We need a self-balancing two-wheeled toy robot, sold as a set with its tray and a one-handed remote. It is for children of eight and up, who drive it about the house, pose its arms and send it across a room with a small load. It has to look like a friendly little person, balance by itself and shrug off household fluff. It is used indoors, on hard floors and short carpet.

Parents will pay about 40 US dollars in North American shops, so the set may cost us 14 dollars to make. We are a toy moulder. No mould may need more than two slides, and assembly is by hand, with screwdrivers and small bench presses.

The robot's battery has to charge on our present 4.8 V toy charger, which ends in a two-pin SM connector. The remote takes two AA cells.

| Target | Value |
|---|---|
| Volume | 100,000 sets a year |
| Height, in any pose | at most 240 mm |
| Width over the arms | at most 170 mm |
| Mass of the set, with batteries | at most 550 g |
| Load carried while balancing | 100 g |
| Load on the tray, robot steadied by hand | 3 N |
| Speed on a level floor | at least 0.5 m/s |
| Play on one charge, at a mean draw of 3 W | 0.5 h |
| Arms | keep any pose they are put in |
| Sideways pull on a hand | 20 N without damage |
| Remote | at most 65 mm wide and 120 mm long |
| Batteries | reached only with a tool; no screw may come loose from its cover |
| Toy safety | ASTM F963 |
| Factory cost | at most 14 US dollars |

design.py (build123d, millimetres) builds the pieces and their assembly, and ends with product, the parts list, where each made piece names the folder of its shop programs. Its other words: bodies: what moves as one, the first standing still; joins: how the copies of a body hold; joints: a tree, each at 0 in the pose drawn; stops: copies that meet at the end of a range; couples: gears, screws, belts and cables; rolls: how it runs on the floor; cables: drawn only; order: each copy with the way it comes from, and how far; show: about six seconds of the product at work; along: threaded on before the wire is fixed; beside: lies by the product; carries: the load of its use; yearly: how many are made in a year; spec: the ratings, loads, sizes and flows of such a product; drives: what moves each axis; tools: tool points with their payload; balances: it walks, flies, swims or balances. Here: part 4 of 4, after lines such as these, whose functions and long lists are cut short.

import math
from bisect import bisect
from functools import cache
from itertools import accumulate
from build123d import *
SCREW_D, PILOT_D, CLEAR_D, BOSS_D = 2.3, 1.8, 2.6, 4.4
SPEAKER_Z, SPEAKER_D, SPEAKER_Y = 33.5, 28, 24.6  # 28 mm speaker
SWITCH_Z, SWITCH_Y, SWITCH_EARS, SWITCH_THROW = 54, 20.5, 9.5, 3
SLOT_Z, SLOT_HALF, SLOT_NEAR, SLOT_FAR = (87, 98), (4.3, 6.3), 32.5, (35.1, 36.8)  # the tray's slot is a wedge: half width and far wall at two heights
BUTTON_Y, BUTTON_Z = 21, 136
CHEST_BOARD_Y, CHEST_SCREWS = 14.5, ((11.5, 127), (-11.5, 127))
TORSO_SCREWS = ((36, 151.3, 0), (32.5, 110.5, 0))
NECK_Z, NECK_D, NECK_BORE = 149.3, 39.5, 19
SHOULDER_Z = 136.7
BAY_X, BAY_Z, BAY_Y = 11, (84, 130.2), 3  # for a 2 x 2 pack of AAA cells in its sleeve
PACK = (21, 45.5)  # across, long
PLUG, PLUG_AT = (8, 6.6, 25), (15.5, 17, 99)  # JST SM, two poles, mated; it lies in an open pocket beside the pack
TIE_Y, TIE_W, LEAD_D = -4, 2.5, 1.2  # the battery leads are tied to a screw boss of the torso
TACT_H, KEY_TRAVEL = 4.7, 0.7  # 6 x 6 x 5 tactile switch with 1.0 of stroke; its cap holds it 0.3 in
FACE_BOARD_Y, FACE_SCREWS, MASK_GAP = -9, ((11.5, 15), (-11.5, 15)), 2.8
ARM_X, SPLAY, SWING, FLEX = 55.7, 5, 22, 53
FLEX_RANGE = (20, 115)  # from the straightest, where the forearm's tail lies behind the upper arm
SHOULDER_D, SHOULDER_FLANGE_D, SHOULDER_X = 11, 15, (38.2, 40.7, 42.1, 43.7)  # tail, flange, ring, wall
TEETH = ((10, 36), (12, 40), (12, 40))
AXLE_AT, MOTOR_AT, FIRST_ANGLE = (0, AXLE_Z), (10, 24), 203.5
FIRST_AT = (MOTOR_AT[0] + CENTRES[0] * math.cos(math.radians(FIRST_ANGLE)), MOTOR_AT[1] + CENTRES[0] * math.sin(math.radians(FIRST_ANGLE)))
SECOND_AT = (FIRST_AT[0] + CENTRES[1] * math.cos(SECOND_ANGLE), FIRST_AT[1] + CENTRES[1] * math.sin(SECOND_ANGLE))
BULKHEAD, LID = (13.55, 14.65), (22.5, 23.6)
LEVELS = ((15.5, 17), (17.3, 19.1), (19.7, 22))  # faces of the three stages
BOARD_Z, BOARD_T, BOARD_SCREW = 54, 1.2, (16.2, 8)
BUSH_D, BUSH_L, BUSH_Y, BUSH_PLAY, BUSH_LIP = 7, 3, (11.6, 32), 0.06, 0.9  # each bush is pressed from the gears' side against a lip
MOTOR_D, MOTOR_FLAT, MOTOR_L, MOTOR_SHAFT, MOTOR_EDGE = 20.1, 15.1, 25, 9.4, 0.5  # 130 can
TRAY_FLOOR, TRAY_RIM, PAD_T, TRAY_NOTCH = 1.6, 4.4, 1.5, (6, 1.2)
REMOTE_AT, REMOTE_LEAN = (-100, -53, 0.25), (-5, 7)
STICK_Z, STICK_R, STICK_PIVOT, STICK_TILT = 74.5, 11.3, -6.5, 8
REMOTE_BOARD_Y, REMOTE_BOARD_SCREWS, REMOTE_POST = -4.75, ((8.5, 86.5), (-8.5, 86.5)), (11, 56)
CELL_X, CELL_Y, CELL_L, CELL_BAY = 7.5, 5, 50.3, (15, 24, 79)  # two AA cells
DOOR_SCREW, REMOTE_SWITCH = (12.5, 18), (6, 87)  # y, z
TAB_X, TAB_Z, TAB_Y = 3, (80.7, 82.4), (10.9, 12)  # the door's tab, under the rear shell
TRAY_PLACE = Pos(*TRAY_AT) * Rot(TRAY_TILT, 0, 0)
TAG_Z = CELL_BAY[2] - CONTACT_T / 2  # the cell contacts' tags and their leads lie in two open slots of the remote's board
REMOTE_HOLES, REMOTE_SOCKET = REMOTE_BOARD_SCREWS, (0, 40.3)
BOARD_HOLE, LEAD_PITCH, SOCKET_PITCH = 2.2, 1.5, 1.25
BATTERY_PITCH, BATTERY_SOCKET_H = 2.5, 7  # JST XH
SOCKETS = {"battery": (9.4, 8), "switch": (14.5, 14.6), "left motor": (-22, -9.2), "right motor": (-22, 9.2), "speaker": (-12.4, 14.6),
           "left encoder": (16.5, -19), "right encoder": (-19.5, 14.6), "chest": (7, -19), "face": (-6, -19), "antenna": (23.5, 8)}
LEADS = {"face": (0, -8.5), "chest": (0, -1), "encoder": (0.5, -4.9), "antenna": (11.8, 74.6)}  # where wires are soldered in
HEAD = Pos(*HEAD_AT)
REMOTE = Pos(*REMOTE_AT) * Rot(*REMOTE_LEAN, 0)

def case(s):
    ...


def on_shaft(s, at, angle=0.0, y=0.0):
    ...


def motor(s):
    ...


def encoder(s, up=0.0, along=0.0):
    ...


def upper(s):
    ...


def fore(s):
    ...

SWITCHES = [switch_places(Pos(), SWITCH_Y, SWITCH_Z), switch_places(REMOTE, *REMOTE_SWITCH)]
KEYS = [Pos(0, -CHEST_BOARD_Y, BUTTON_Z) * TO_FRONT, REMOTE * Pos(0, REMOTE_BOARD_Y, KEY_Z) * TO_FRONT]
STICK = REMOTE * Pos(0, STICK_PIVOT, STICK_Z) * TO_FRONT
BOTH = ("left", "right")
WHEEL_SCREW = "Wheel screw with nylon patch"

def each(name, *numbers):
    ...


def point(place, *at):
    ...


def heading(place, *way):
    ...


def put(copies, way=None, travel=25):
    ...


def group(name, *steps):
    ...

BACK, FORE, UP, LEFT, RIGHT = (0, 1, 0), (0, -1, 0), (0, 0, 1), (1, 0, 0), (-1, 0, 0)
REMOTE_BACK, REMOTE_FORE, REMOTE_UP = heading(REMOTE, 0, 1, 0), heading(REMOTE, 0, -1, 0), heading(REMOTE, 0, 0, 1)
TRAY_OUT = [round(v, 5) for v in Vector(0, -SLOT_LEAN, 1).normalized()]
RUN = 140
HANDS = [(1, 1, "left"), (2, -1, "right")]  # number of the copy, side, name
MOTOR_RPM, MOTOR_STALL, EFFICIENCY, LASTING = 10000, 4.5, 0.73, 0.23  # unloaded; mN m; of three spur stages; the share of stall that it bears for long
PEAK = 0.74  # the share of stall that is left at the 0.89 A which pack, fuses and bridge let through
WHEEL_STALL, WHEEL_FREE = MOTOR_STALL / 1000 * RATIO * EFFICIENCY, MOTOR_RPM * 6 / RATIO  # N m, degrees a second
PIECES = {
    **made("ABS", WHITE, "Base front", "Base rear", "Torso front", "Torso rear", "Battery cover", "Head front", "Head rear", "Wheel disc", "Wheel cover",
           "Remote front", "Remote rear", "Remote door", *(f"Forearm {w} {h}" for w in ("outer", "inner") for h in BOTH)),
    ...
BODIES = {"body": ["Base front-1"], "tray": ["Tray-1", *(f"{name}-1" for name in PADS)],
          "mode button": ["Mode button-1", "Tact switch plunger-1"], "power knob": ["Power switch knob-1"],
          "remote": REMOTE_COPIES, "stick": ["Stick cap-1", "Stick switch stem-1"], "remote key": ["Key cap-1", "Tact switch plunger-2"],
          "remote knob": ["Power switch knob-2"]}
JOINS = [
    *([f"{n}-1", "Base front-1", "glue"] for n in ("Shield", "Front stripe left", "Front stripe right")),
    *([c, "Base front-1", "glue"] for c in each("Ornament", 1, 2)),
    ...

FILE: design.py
JOINTS = [
    {"name": "tray", "type": "slide", "on": "body", "moves": "tray", "at": [0, -(SLOT_NEAR + SLOT_FAR[1]) / 2, SLOT_Z[1]], "axis": TRAY_OUT, "range": [0, 14],
     "loose": True},
    {"name": "mode button", "type": "slide", "on": "body", "moves": "mode button", "at": [0, -BUTTON_Y, BUTTON_Z], "axis": BACK,
     "range": [0, KEY_TRAVEL]},
    {"name": "power", "type": "slide", "on": "body", "moves": "power knob", "at": [0, SWITCH_Y, SWITCH_Z], "axis": LEFT, "range": [0, SWITCH_THROW],
     "holds_by": ["Power switch knob-1", "Power switch-1"]},
    {"name": "remote", "type": "slide", "on": "body", "moves": "remote", "at": list(REMOTE_AT), "axis": FORE, "range": [0, RUN], "loose": True},
    {"name": "stick", "type": "ball", "on": "remote", "moves": "stick", "at": point(STICK, 0, 0, 0), "axis": REMOTE_FORE,
     "range": {"tilt": [-STICK_TILT, STICK_TILT], "lean": [-STICK_TILT, STICK_TILT], "turn": [-1, 1]},
     "holds_by": ["Stick switch stem-1", "Stick switch-1"]},
    {"name": "remote key", "type": "slide", "on": "remote", "moves": "remote key", "at": point(KEYS[1], 0, 0, 0), "axis": REMOTE_BACK,
     "range": [0, KEY_TRAVEL]},
    {"name": "remote power", "type": "slide", "on": "remote", "moves": "remote knob", "at": point(SWITCHES[1][0], 0, 0, 0),
     "axis": heading(REMOTE, 1, 0, 0), "range": [0, SWITCH_THROW], "holds_by": ["Power switch knob-2", "Power switch-2"]},
]
COUPLES, STOPS, DRIVES, CASES, TRAINS, ARMS, WHEELS = [], [], [], [], [], [], []
for k, s, h in HANDS:
    out, inward = (s, 0, 0), (-s, 0, 0)
    across, medial = heading(upper(s), 0, s, 0), heading(upper(s), 0, -s, 0)
    pins, bushes = each("Gear pin", 2 * k - 1, 2 * k), each("Axle bush", 2 * k - 1, 2 * k)
    guards = [f"Guard left-{k}", f"Guard right-{k}"][::s]  # outer, inner
    BODIES |= {f"{h} wheel": [f"{n}-{k}" for n in ("Wheel disc", "Wheel cover", "Tyre", "Hub trim", WHEEL_SCREW, "Axle", "Output gear")],
               f"{h} second gear": [f"Second gear-{k}"], f"{h} first gear": [f"First gear-{k}"],
               f"{h} rotor": [f"{n}-{k}" for n in ("Motor rotor", "Motor pinion", "Encoder disc")],
               f"{h} upper arm": [f"Upper arm outer {h}-1", f"Upper arm inner {h}-1", *(f"Shoulder {n}-{k}" for n in ("peg", "ring", "screw"))],
               f"{h} forearm": [f"Forearm outer {h}-1", f"Forearm inner {h}-1", f"Hand-{k}", f"Elbow ring-{k}", *guards,
                                *each("Forearm screw", 2 * k - 1, 2 * k)]}
    # The tyre needs no join: it is stretched between the rim's lips, and keyed. Each bush also lies between a lip and the axle's collar or the output gear.
    JOINS += [[f"Hub trim-{k}", f"Wheel disc-{k}", "snap"], [f"Wheel cover-{k}", f"Wheel disc-{k}", "glue"], [f"Output gear-{k}", f"Axle-{k}", "press"],
              [f"Motor pinion-{k}", f"Motor rotor-{k}", "press"], [f"Encoder disc-{k}", f"Motor rotor-{k}", "press"],
              [f"Motor capacitor-{k}", f"Motor-{k}", "solder"],
              [bushes[0], f"Gear case-{k}", "press"], [bushes[1], f"Gear lid-{k}", "press"], [f"Encoder fork-{k}", f"Encoder board-{k}", "solder"],
              [f"Upper arm outer {h}-1", f"Upper arm inner {h}-1", "glue"], [guards[0], f"Forearm outer {h}-1", "glue"],
              [guards[1], f"Forearm inner {h}-1", "glue"]]
    JOINTS += [{"name": f"{h} {name}", "type": "hinge", "on": "body", "moves": f"{h} {name}", "at": point(on_shaft(s, at, y=y), 0, 0, 0),
                "axis": LEFT}
               for name, at, y in (("wheel", AXLE_AT, BUSH_Y[1]), ("second gear", SECOND_AT, LEVELS[1][0]), ("first gear", FIRST_AT, LEVELS[0][0]),
                                   ("rotor", MOTOR_AT, BULKHEAD[0]))]
    JOINTS += [{"name": f"{h} shoulder", "type": "hinge", "on": "body", "moves": f"{h} upper arm", "at": [s * SHOULDER_X[3], 0, SHOULDER_Z],
                "axis": RIGHT, "holds_by": [f"Shoulder ring-{k}", "Torso front-1"]},
               {"name": f"{h} elbow", "type": "hinge", "on": f"{h} upper arm", "moves": f"{h} forearm", "at": point(fore(s), 0, 0, 0),
                "axis": heading(upper(s), 0, -1, 0), "range": [a - FLEX for a in FLEX_RANGE],
                "holds_by": [f"Elbow ring-{k}", f"Upper arm inner {h}-1"]}]
    STOPS += [{"joint": f"{h} elbow", "at": a - FLEX, "between": [f"Upper arm outer {h}-1", f"Forearm outer {h}-1"]} for a in FLEX_RANGE]
    COUPLES += [{"follows": f"{h} {follower}", "drive": f"{h} {driver}", "ratio": -wheel_teeth / pinion_teeth, "between": [f"{a}-{k}", f"{b}-{k}"]}
                for follower, driver, a, b, (pinion_teeth, wheel_teeth) in (("second gear", "wheel", "Second gear", "Output gear", TEETH[2]),
                        ("first gear", "second gear", "First gear", "Second gear", TEETH[1]),
                                ("rotor", "first gear", "Motor pinion", "First gear", TEETH[0]))]
    DRIVES += [{"joint": f"{h} wheel", "by": [f"Motor-{k}", f"Motor rotor-{k}"], "rated": round(LASTING * WHEEL_STALL, 2),
                "peak": round(PEAK * WHEEL_STALL, 3), "speed": round((1 - LASTING) * WHEEL_FREE)}]
    # Pinion, disc and output gear are pressed on while an anvil can back the far end of their shaft: before the two cases are joined
    CASES += [group(f"{h} motor", put([f"Motor-{k}", f"Motor rotor-{k}"]), put(f"Motor pinion-{k}", out), put(f"Motor capacitor-{k}", UP)),
              group(f"{h} axle", put(f"Axle-{k}"), put(f"Output gear-{k}", out, 30)),
              group(f"{h} case", put(f"Gear case-{k}"), put([bushes[0], *pins], out), put(f"@{h} motor", inward, 45), put(f"First gear-{k}", out),
                    put(f"Encoder disc-{k}", out))]
    TRAINS += [put(each("Tie screw", 2 * k - 1, 2 * k), out), put(f"Second gear-{k}", out), put(f"@{h} axle", out),
               group(f"{h} encoder", put(f"Encoder board-{k}"), put(f"Encoder fork-{k}", heading(encoder(s), 0, 0, 1))),
               put(f"@{h} encoder", heading(case(s), 1, 0, 0), 12),
               group(f"{h} lid", put(f"Gear lid-{k}"), put(bushes[1], inward)), put(f"@{h} lid", out, 30),
               put(each("Lid screw", 3 * k - 2, 3 * k - 1, 3 * k), out)]
    ARMS += [group(f"{h} upper arm", put(f"Upper arm inner {h}-1"), put(f"Upper arm outer {h}-1", across)),
             group(f"{h} peg", put(f"Shoulder peg-{k}"), put(f"Shoulder ring-{k}", out)),
             group(f"{h} arm", put(f"Forearm outer {h}-1"), put(f"Hand-{k}", medial), put(f"@{h} upper arm", medial), put(f"Elbow ring-{k}", medial),
                   put(f"Forearm inner {h}-1", medial),
                   put(each("Forearm screw", 2 * k - 1, 2 * k), medial), put(guards[0], across), put(guards[1], medial), put(f"@{h} peg", medial),
                   put(f"Shoulder screw-{k}", medial)),
             put(f"@{h} arm", BACK, 110)]
    WHEELS += [group(f"{h} wheel", put(f"Wheel disc-{k}"), put(f"Wheel cover-{k}", inward), put(f"Tyre-{k}", out)),
               put(f"@{h} wheel", out, 12), put(f"{WHEEL_SCREW}-{k}", out), put(f"Hub trim-{k}", out, 10)]

# The door goes in tab first, and swings shut
DOOR_IN = {"put": ["Remote door-1"], "turn": {"at": point(REMOTE, 0, TAB_Y[1] + 1.4, TAB_Z[0] + 0.2), "axis": heading(REMOTE, 1, 0, 0), "angle": 7},
           "path": [heading(REMOTE, 0, 0.4, -3), heading(REMOTE, 0, 25, 0)]}
ORDER = [
    *CASES,
    # the leads of motors and encoders are plugged in on the bench
    group("drive", put("@left case"), put("@right case", RIGHT, 45), *TRAINS, put("Main board-1", UP), put(each("Main board screw", 1, 2, 3, 4), UP)),
    group("base rear", put("Base rear-1"), put("Speaker-1", FORE, 35), put(["Power switch-1", "Power switch knob-1"], FORE, 35),
          put(each("Switch screw", 1, 2), FORE), put([f"Rear stripe {h}-1" for h in BOTH], BACK, 35)),
    put("Base front-1"), put(["Shield-1", *each("Ornament", 1, 2), *(f"Front stripe {h}-1" for h in BOTH)], FORE, 40),
    group("chest board", put("Chest board-1"), put(["Tact switch-1", "Tact switch plunger-1"], FORE)),
    group("torso front", put("Torso front-1"), put(["Chest lens-1", "Mode button-1"], BACK, 40), put("@chest board", BACK),
          put(each("Chest board screw", 1, 2), BACK), put([f"{n} accent {h}-1" for n in ("Collar", "Flank") for h in BOTH], FORE, 40)),
    put("@torso front", FORE, 45), put(each("Waist screw", 1, 2), BACK),
    group("head", put("Head front-1"), put("Visor-1", BACK, 35), put("Eye lens-1", BACK, 35), put("Eye mask-1", BACK, 35), put("Face board-1", BACK),
          put(each("Face board screw", 1, 2), BACK), put(each("Ear cap", 1, 2), BACK),
          put("Head rear-1", BACK), put(each("Head screw", 1, 2, 3, 4), BACK, 45), put("Crown-1", UP), put("Forehead window-1", FORE)),
    put("@head", BACK, 50), put("Neck screw-1", BACK),
    # the leads of chest, face and battery are plugged in while the drive still lies behind the shell; their slack folds into the torso
    put("@drive", BACK, 45), put(each("Drive screw", 1, 2, 3, 4), BACK, 30), {"put": ["Lead tie-1"], "in_place": "tied"}, *ARMS,
    # the leads of switch and speaker reach the board's rear edge while their shell is still 45 mm off
    put("@base rear", BACK, 45), put(each("Base screw", 1, 2, 3, 4), BACK, 45),
    # the battery's socket is passed out through the window as this shell comes on
    group("torso rear", put("Torso rear-1"), put([f"Back accent {h}-1" for h in BOTH], BACK, 35)),
    put("@torso rear", BACK, 45), put(each("Torso screw", 1, 2, 3, 4), BACK, 45),
    *WHEELS,
    # each captive screw taps its way through its lip the first time that it is driven
    put("Battery pack-1", BACK, 35), put("Battery plug-1", BACK), put("Battery cover-1", BACK), put(each("Cover screw", 1, 2, 3), BACK),
    group("tray", put("Tray-1"), put(BODIES["tray"][1:], UP)), {"put": ["@tray"], "path": [[14 * v for v in TRAY_OUT], [0, -40, 0]]},
    group("remote board", put("Remote board-1"), put(["Stick switch-1", "Stick switch stem-1"], REMOTE_FORE),
          put(["Tact switch-2", "Tact switch plunger-2"], REMOTE_FORE), put("Remote lamp-1", REMOTE_FORE), put("Stick cap-1", REMOTE_FORE)),
    group("minus contact", put("Cell contact-1"), put("Cell spring-1", [-v for v in REMOTE_UP])),
    group("bridge", put("Bridge contact-1"), put("Cell spring-2", REMOTE_UP)),
    # the rear shell is wired on the bench: contacts, switch, and a lead with a plug
    group("remote rear", put("Remote rear-1"), put(["Power switch-2", "Power switch knob-2"], REMOTE_FORE),
          put(each("Switch screw", 3, 4), REMOTE_FORE), put(["@minus contact", "@bridge", "Cell contact-2"], REMOTE_BACK)),
    group("remote", put("Remote front-1"), put("Remote ring-1", REMOTE_BACK), put(each("Ring screw", 1, 2, 3), REMOTE_BACK),
          put("Key cap-1", REMOTE_BACK), put("@remote board", REMOTE_BACK), put(each("Remote board screw", 1, 2), REMOTE_BACK),
          # that lead is plugged into the board's lower edge while the shells lie open side by side
          put("@remote rear", REMOTE_BACK), put(each("Remote screw", 1, 2, 3, 4), REMOTE_BACK), put(each("Remote cell", 1, 2), REMOTE_BACK), DOOR_IN,
          put("Door screw-1", REMOTE_BACK)),
    put("@remote", RIGHT, 40),
]


def cable(d, colour, *points, body="body", frame=Pos()):
    """A lead on a smooth curve through the points."""
    at = [(frame * Pos(*p)).position for p in points]
    ways = [((at[min(k + 1, len(at) - 1)] - p).normalized() if k < len(at) - 1 else Vector()) + ((p - at[k - 1]).normalized() if k else Vector())
            for k, p in enumerate(at)]
    return {"d": d, "finish": f"{colour} plastic",
            "through": [[body, [round(v, 2) for v in p], [round(v, 2) for v in way.normalized()]] for p, way in zip(at, ways)]}


def socket(name, dx=0.0, dy=0.0, high=4.2):
    """The mouth of a socket on the main board."""
    return SOCKETS[name][0] + dx, SOCKETS[name][1] + dy, BOARD_Z + BOARD_T + high


def from_pack(k):
    """One of the pack's own leads: up along its back, and over into the plug."""
    x, y, z = PLUG_AT
    return ((6.5 + k * 0.7, BAY_Y + PACK[0], BAY_Z[0] + 3), (7.3 + k * 0.7, 25.8, 94), (7.6 + k * 0.7, 27.5, 110), (8.2 + k * 0.7, 27.8, 123),
            (10.8 + k * 0.7, 26, 127.8), (13.8 + k * 0.7, 21.8, 127.8), (x + k * 0.8, y + 2.8, z + PLUG[2]))


def from_plug(k):
    """One lead of the battery's pigtail: from the socket through the window and the tie, and down the waist to its plug on the main board."""
    (x, y, z), (boss_x, boss_z, _) = PLUG_AT, TORSO_SCREWS[1]
    tied = boss_x - (BOSS_D + LEAD_D) / 2 - 0.1
    return ((x + k * 0.8, y + 2.8, z), (x + 0.5 + k * 0.7, y - 0.5, 95.4), (x + 1.5 + k * 0.7, 10.5, 97), (19 + k * 0.7, 9.5, 108), (22, 9, 117 + k * 0.7),
            (26.5, 4, 115.5 + k * 0.7), (tied - 1, -0.8, boss_z + 0.6 + k * 0.65), (tied, TIE_Y - TIE_W / 2, boss_z + k * 0.62), (26.5, -10.5, 109 + k * 0.7),
            (20.5, -9, 103 + k * 0.7), (18 + k * 0.7, -1, 94), (16.5 + k * 0.7, 3.5, 85), (12, 4 + k * 0.7, 80), (7.3, 4.5 + k * 0.7, 76),
            (8.2 + k * 0.9, 6.8, 68), socket("battery", k * BATTERY_PITCH / 2, high=BATTERY_SOCKET_H))


def abreast(k, *points, across=(0.9, 0)):
    """The way of one core of a flat lead."""
    return [(x + k * across[0], y + k * across[1], z) for x, y, z in points]


def down_the_remote(k):
    """The remote's two supply leads run down beside the cell bay, and turn up into their plug."""
    x, z = REMOTE_SOCKET
    return ((-17.6 - k * 0.5, -0.3, 72), (-17.6 - k * 0.5, -0.3, 52), (-16.6 - k * 0.5, -2.6, 38), (-11.5, -5.6, 30 - k * 0.5), (-4, -6.4, 29.3 - k * 0.5),
            (x + k * SOCKET_PITCH / 2, REMOTE_BOARD_Y - 1.6, z - 3))


def from_tag(s):
    """From a cell contact's tag, out through the slot in the board."""
    return (s * CELL_X, -4.6, TAG_Z - 0.3), (s * 12.3, -4.2, TAG_Z), (s * 15.6, -2.6, TAG_Z + 2.6)


def motor_tag(s, k):
    return point(motor(s), k * 3, 1.3 - MOTOR_L, 11)


# Rails. VM: 4.8 V from the four-cell pack, 2.4 A at most, through the pack's own fuse, the keyed plug, a pigtail to J1 (the one JST XH, 3 A:
#        no other lead fits it), the slide switch on J10 (the only stop: it cuts everything), a 1.5 A resettable fuse and a MOSFET that blocks
#        a reversed supply. A suppressor diode holds VM under 8 V when the wheels are spun by hand.
#        VDD: 3.3 V, 0.1 A, and VA: 3.3 V, 0.4 A, from two 12 V regulators on the main board.
#        Remote: 3 V, 40 mA, from two AA cells through its own slide switch, a keyed plug and such a MOSFET.
# Motors: one DRV8833 bridge each, limited to 1 A, braked electrically, and a 0.35 A resettable fuse each, which a stalled motor trips within
#        seconds; a red and a black lead to J2 (left) and J3 (right).
# Encoders: VDD and two inputs of the controller each; a four-core flat lead to J5 (left) and J6 (right), drawn as one core
# Chest lamps and mode switch: VM, three outputs and one input; a six-core flat lead through the waist to J7.
# Eyes, infrared emitters and receiver (behind its own Zener diode): VM, three outputs and one input; a six-core flat lead through neck and waist to J8.
# Speaker: PAM8301 amplifier on VA; two leads to J4. The inertial sensor and the radio are on the main board. No lead enters the arms.
POLES = ((-1, "red"), (1, "black"))
CORES = [(k - 2.5, colour) for k, colour in enumerate(("red", "black", "orange", "green", "blue", "yellow"))]
SWITCH_PIN = (REMOTE_SWITCH[0] - 7, REMOTE_SWITCH[1])
CABLES = [
    *(cable(LEAD_D, colour, *from_pack(k)) for k, colour in POLES),
    *(cable(LEAD_D, colour, *from_plug(k)) for k, colour in POLES),
    *(cable(LEAD_D, "red", (pin, SWITCH_Y - 6.5, SWITCH_Z + 0.2), (pin, 13.4, 61), (-1.8 - k * 0.7, 9, 67.5), (-2 - k * 0.7, 1, 68), (2.5, -3 - k * 0.7, 64),
            (10, -2 - k * 0.7, 63), (14 + k * 0.7, 4, 64.5), (SOCKETS["switch"][0] + k * 1.6, 11.6, 65.2), socket("switch", 2 * k, high=6))
      for k, pin in ((-1, 0), (1, -3.5))),
    *(cable(LEAD_D, colour, motor_tag(1, k), (-10.5, -13.5 - k, 41), (-12 + k * 0.7, -20, 47), (-16.8 + k * 0.7, -23.5, 54), (-18 + k * 0.7, -20.5, 60),
            (-20.3 + k * 0.7, -14.6, 64.3), (-21.8, -10.7 + k, 64), socket("left motor", 0, k, 6)) for k, colour in POLES),
    *(cable(LEAD_D, colour, motor_tag(-1, k), (9.5, 13 + k, 41), (3, 13.5 + k * 0.7, 47.5), (-4.5, 13.2 + k * 0.7, 49), (-7.5, 13 + k * 0.7, 55),
            (-10, 10.6 + k * 0.7, 63.3), (-18.5, 9.5 + k, 65.5), socket("right motor", 0, k, 6)) for k, colour in POLES),
    *(cable(0.9, colour, (k, SPEAKER_Y - 2.4, 44), (4, 18 + k * 0.5, 43.5), (4.5, 16.5 + k * 0.5, 38), (-2, 16 + k * 0.5, 36.2), (-12, 16 + k * 0.5, 38),
            (-11, 16.5 + k * 0.5, 45.5), (-7.6, 16.4 + k * 0.5, 51.5), (-7.6, 16.4 + k * 0.5, 58), (-9.8, 15.4 + k * 0.5, 62.6), socket("speaker", k * 0.6))
      for k, colour in POLES),
    cable(0.9, "grey", point(encoder(1), *LEADS["encoder"], 0), (19.1, -22, 29.8), (19.1, -23.8, 35), (18, -23.6, 48), socket("left encoder", 0, -3.8, 0.8),
          socket("left encoder", 0, -1.6, 5.8), socket("left encoder")),
    cable(0.9, "grey", point(encoder(-1), *LEADS["encoder"], 0), (-19.1, 22, 29.8), (-19.1, 23.4, 35), (-19.2, 21.5, 49), (-19.4, 19.6, 58),
          (-19.5, 17.1, 61.5), socket("right encoder")),
    *(cable(0.8, colour, (k * LEAD_PITCH, BOARD_T - CHEST_BOARD_Y, CHEST_SCREWS[0][1] + LEADS["chest"][1]), *abreast(k, (1, -8, 128.5)),
            *abreast(k, (9, -6, 134), (19, -6, 133), (22, -6, 124), (16, -6, 117), (7, -6, 113), across=(0, 0.9)),
            *abreast(k, (3, -6.5, 103), (3, -6.5, 85), (3, -7.5, 73), (6, -16, 65.5)), socket("chest", k * SOCKET_PITCH))
      for k, colour in CORES),
    *(cable(0.8, colour, point(HEAD, k * LEAD_PITCH, FACE_BOARD_Y + BOARD_T, LEADS["face"][1]),
            *abreast(k, (0, -3.3, 165.5), (0, -2.5, NECK_Z), (-2, -3, 140)), *abreast(k, (-11, -5, 134), (-22, -5, 130), (-22, -5, 119), (-9, -5, 113), across=(0, 0.9)),
            *abreast(k, (-3.5, -4.5, 102), (-3, -6, 74), (-5.3, -16, 65.5)), socket("face", (k - 0.5) * SOCKET_PITCH)) for k, colour in CORES),
    # the two white wires are quarter-wave antennas, with a free end
    cable(0.8, "white", socket("antenna", high=0), (23.3, 6.5, 61), (22.5, -3, 63.5), (21.5, -15, 61)),
    cable(0.8, "white", (LEADS["antenna"][0], REMOTE_BOARD_Y, LEADS["antenna"][1]), (12.6, -6.8, 72), (13.3, -6.6, 62), (13.3, -6.4, 46), body="remote",
          frame=REMOTE),
    cable(0.8, "red", *from_tag(-1), (-13, -2, 84.4), (-4, -2.2, 84.2), (0, SWITCH_PIN[0], SWITCH_PIN[1] - 0.2), body="remote", frame=REMOTE),
    cable(0.8, "red", (-3.5, SWITCH_PIN[0], SWITCH_PIN[1] + 0.2), (-10, 0, 88), (-17, -0.3, 83), *down_the_remote(-1), body="remote", frame=REMOTE),
    cable(0.8, "black", *from_tag(1), (13, -0.6, 84), (0, -0.2, 82.4), (-12, -0.2, 82.8), (-17.8, 0.6, 79), *down_the_remote(1), body="remote", frame=REMOTE),
]

product = {
    "name": "Self-balancing two-wheeled toy robot",
    "yearly": 100000,
    "pieces": PIECES,
    "bodies": BODIES,
    "joins": JOINS,
    "joints": JOINTS,
    "stops": STOPS,
    "couples": COUPLES,
    "drives": DRIVES,
    "rolls": {"along": FORE, "wheels": [[f"{h} wheel", f"Tyre-{k}"] for k, s, h in HANDS]},
    "balances": True,  # its centre of mass is 44 mm straight above the axle; with the empty tray it settles 5 degrees back
    "beside": ["Remote front-1"],
    "tools": [{"on": "Tray-1", "at": point(TRAY_PLACE, 0, 0, TRAY_FLOOR + PAD_T), "payload_kg": 0.1}],
    "carries": [{"on": ["Tray-1"], "newtons": 3}],
    "cables": CABLES,
    "order": ORDER,
    # The wheels are driven; the arms are moved by hand
    "show": [
        {"light": True, "seconds": 0.4},
        {"move": {"roll": -RUN, "remote": RUN, "stick.tilt": STICK_TILT}, "seconds": 1.6},
        {"move": {"left shoulder": 90, "left elbow": -25, "right elbow": 50}, "seconds": 1.2},
        {"move": {"left shoulder": 0, "left elbow": 50, "right shoulder": 90, "right elbow": -25}, "seconds": 1.2},
        {"move": {"left elbow": 0, "right shoulder": 0, "right elbow": 0, "stick.tilt": -STICK_TILT}, "seconds": 0.8},
        {"move": {"roll": 0, "remote": 0, "stick.tilt": 0}, "seconds": 1.4},
    ],
    "spec": {"grams": 460, "volts": 4.8, "watts": 3, "run_hours": 0.5, "use": "toy, indoor"},
}
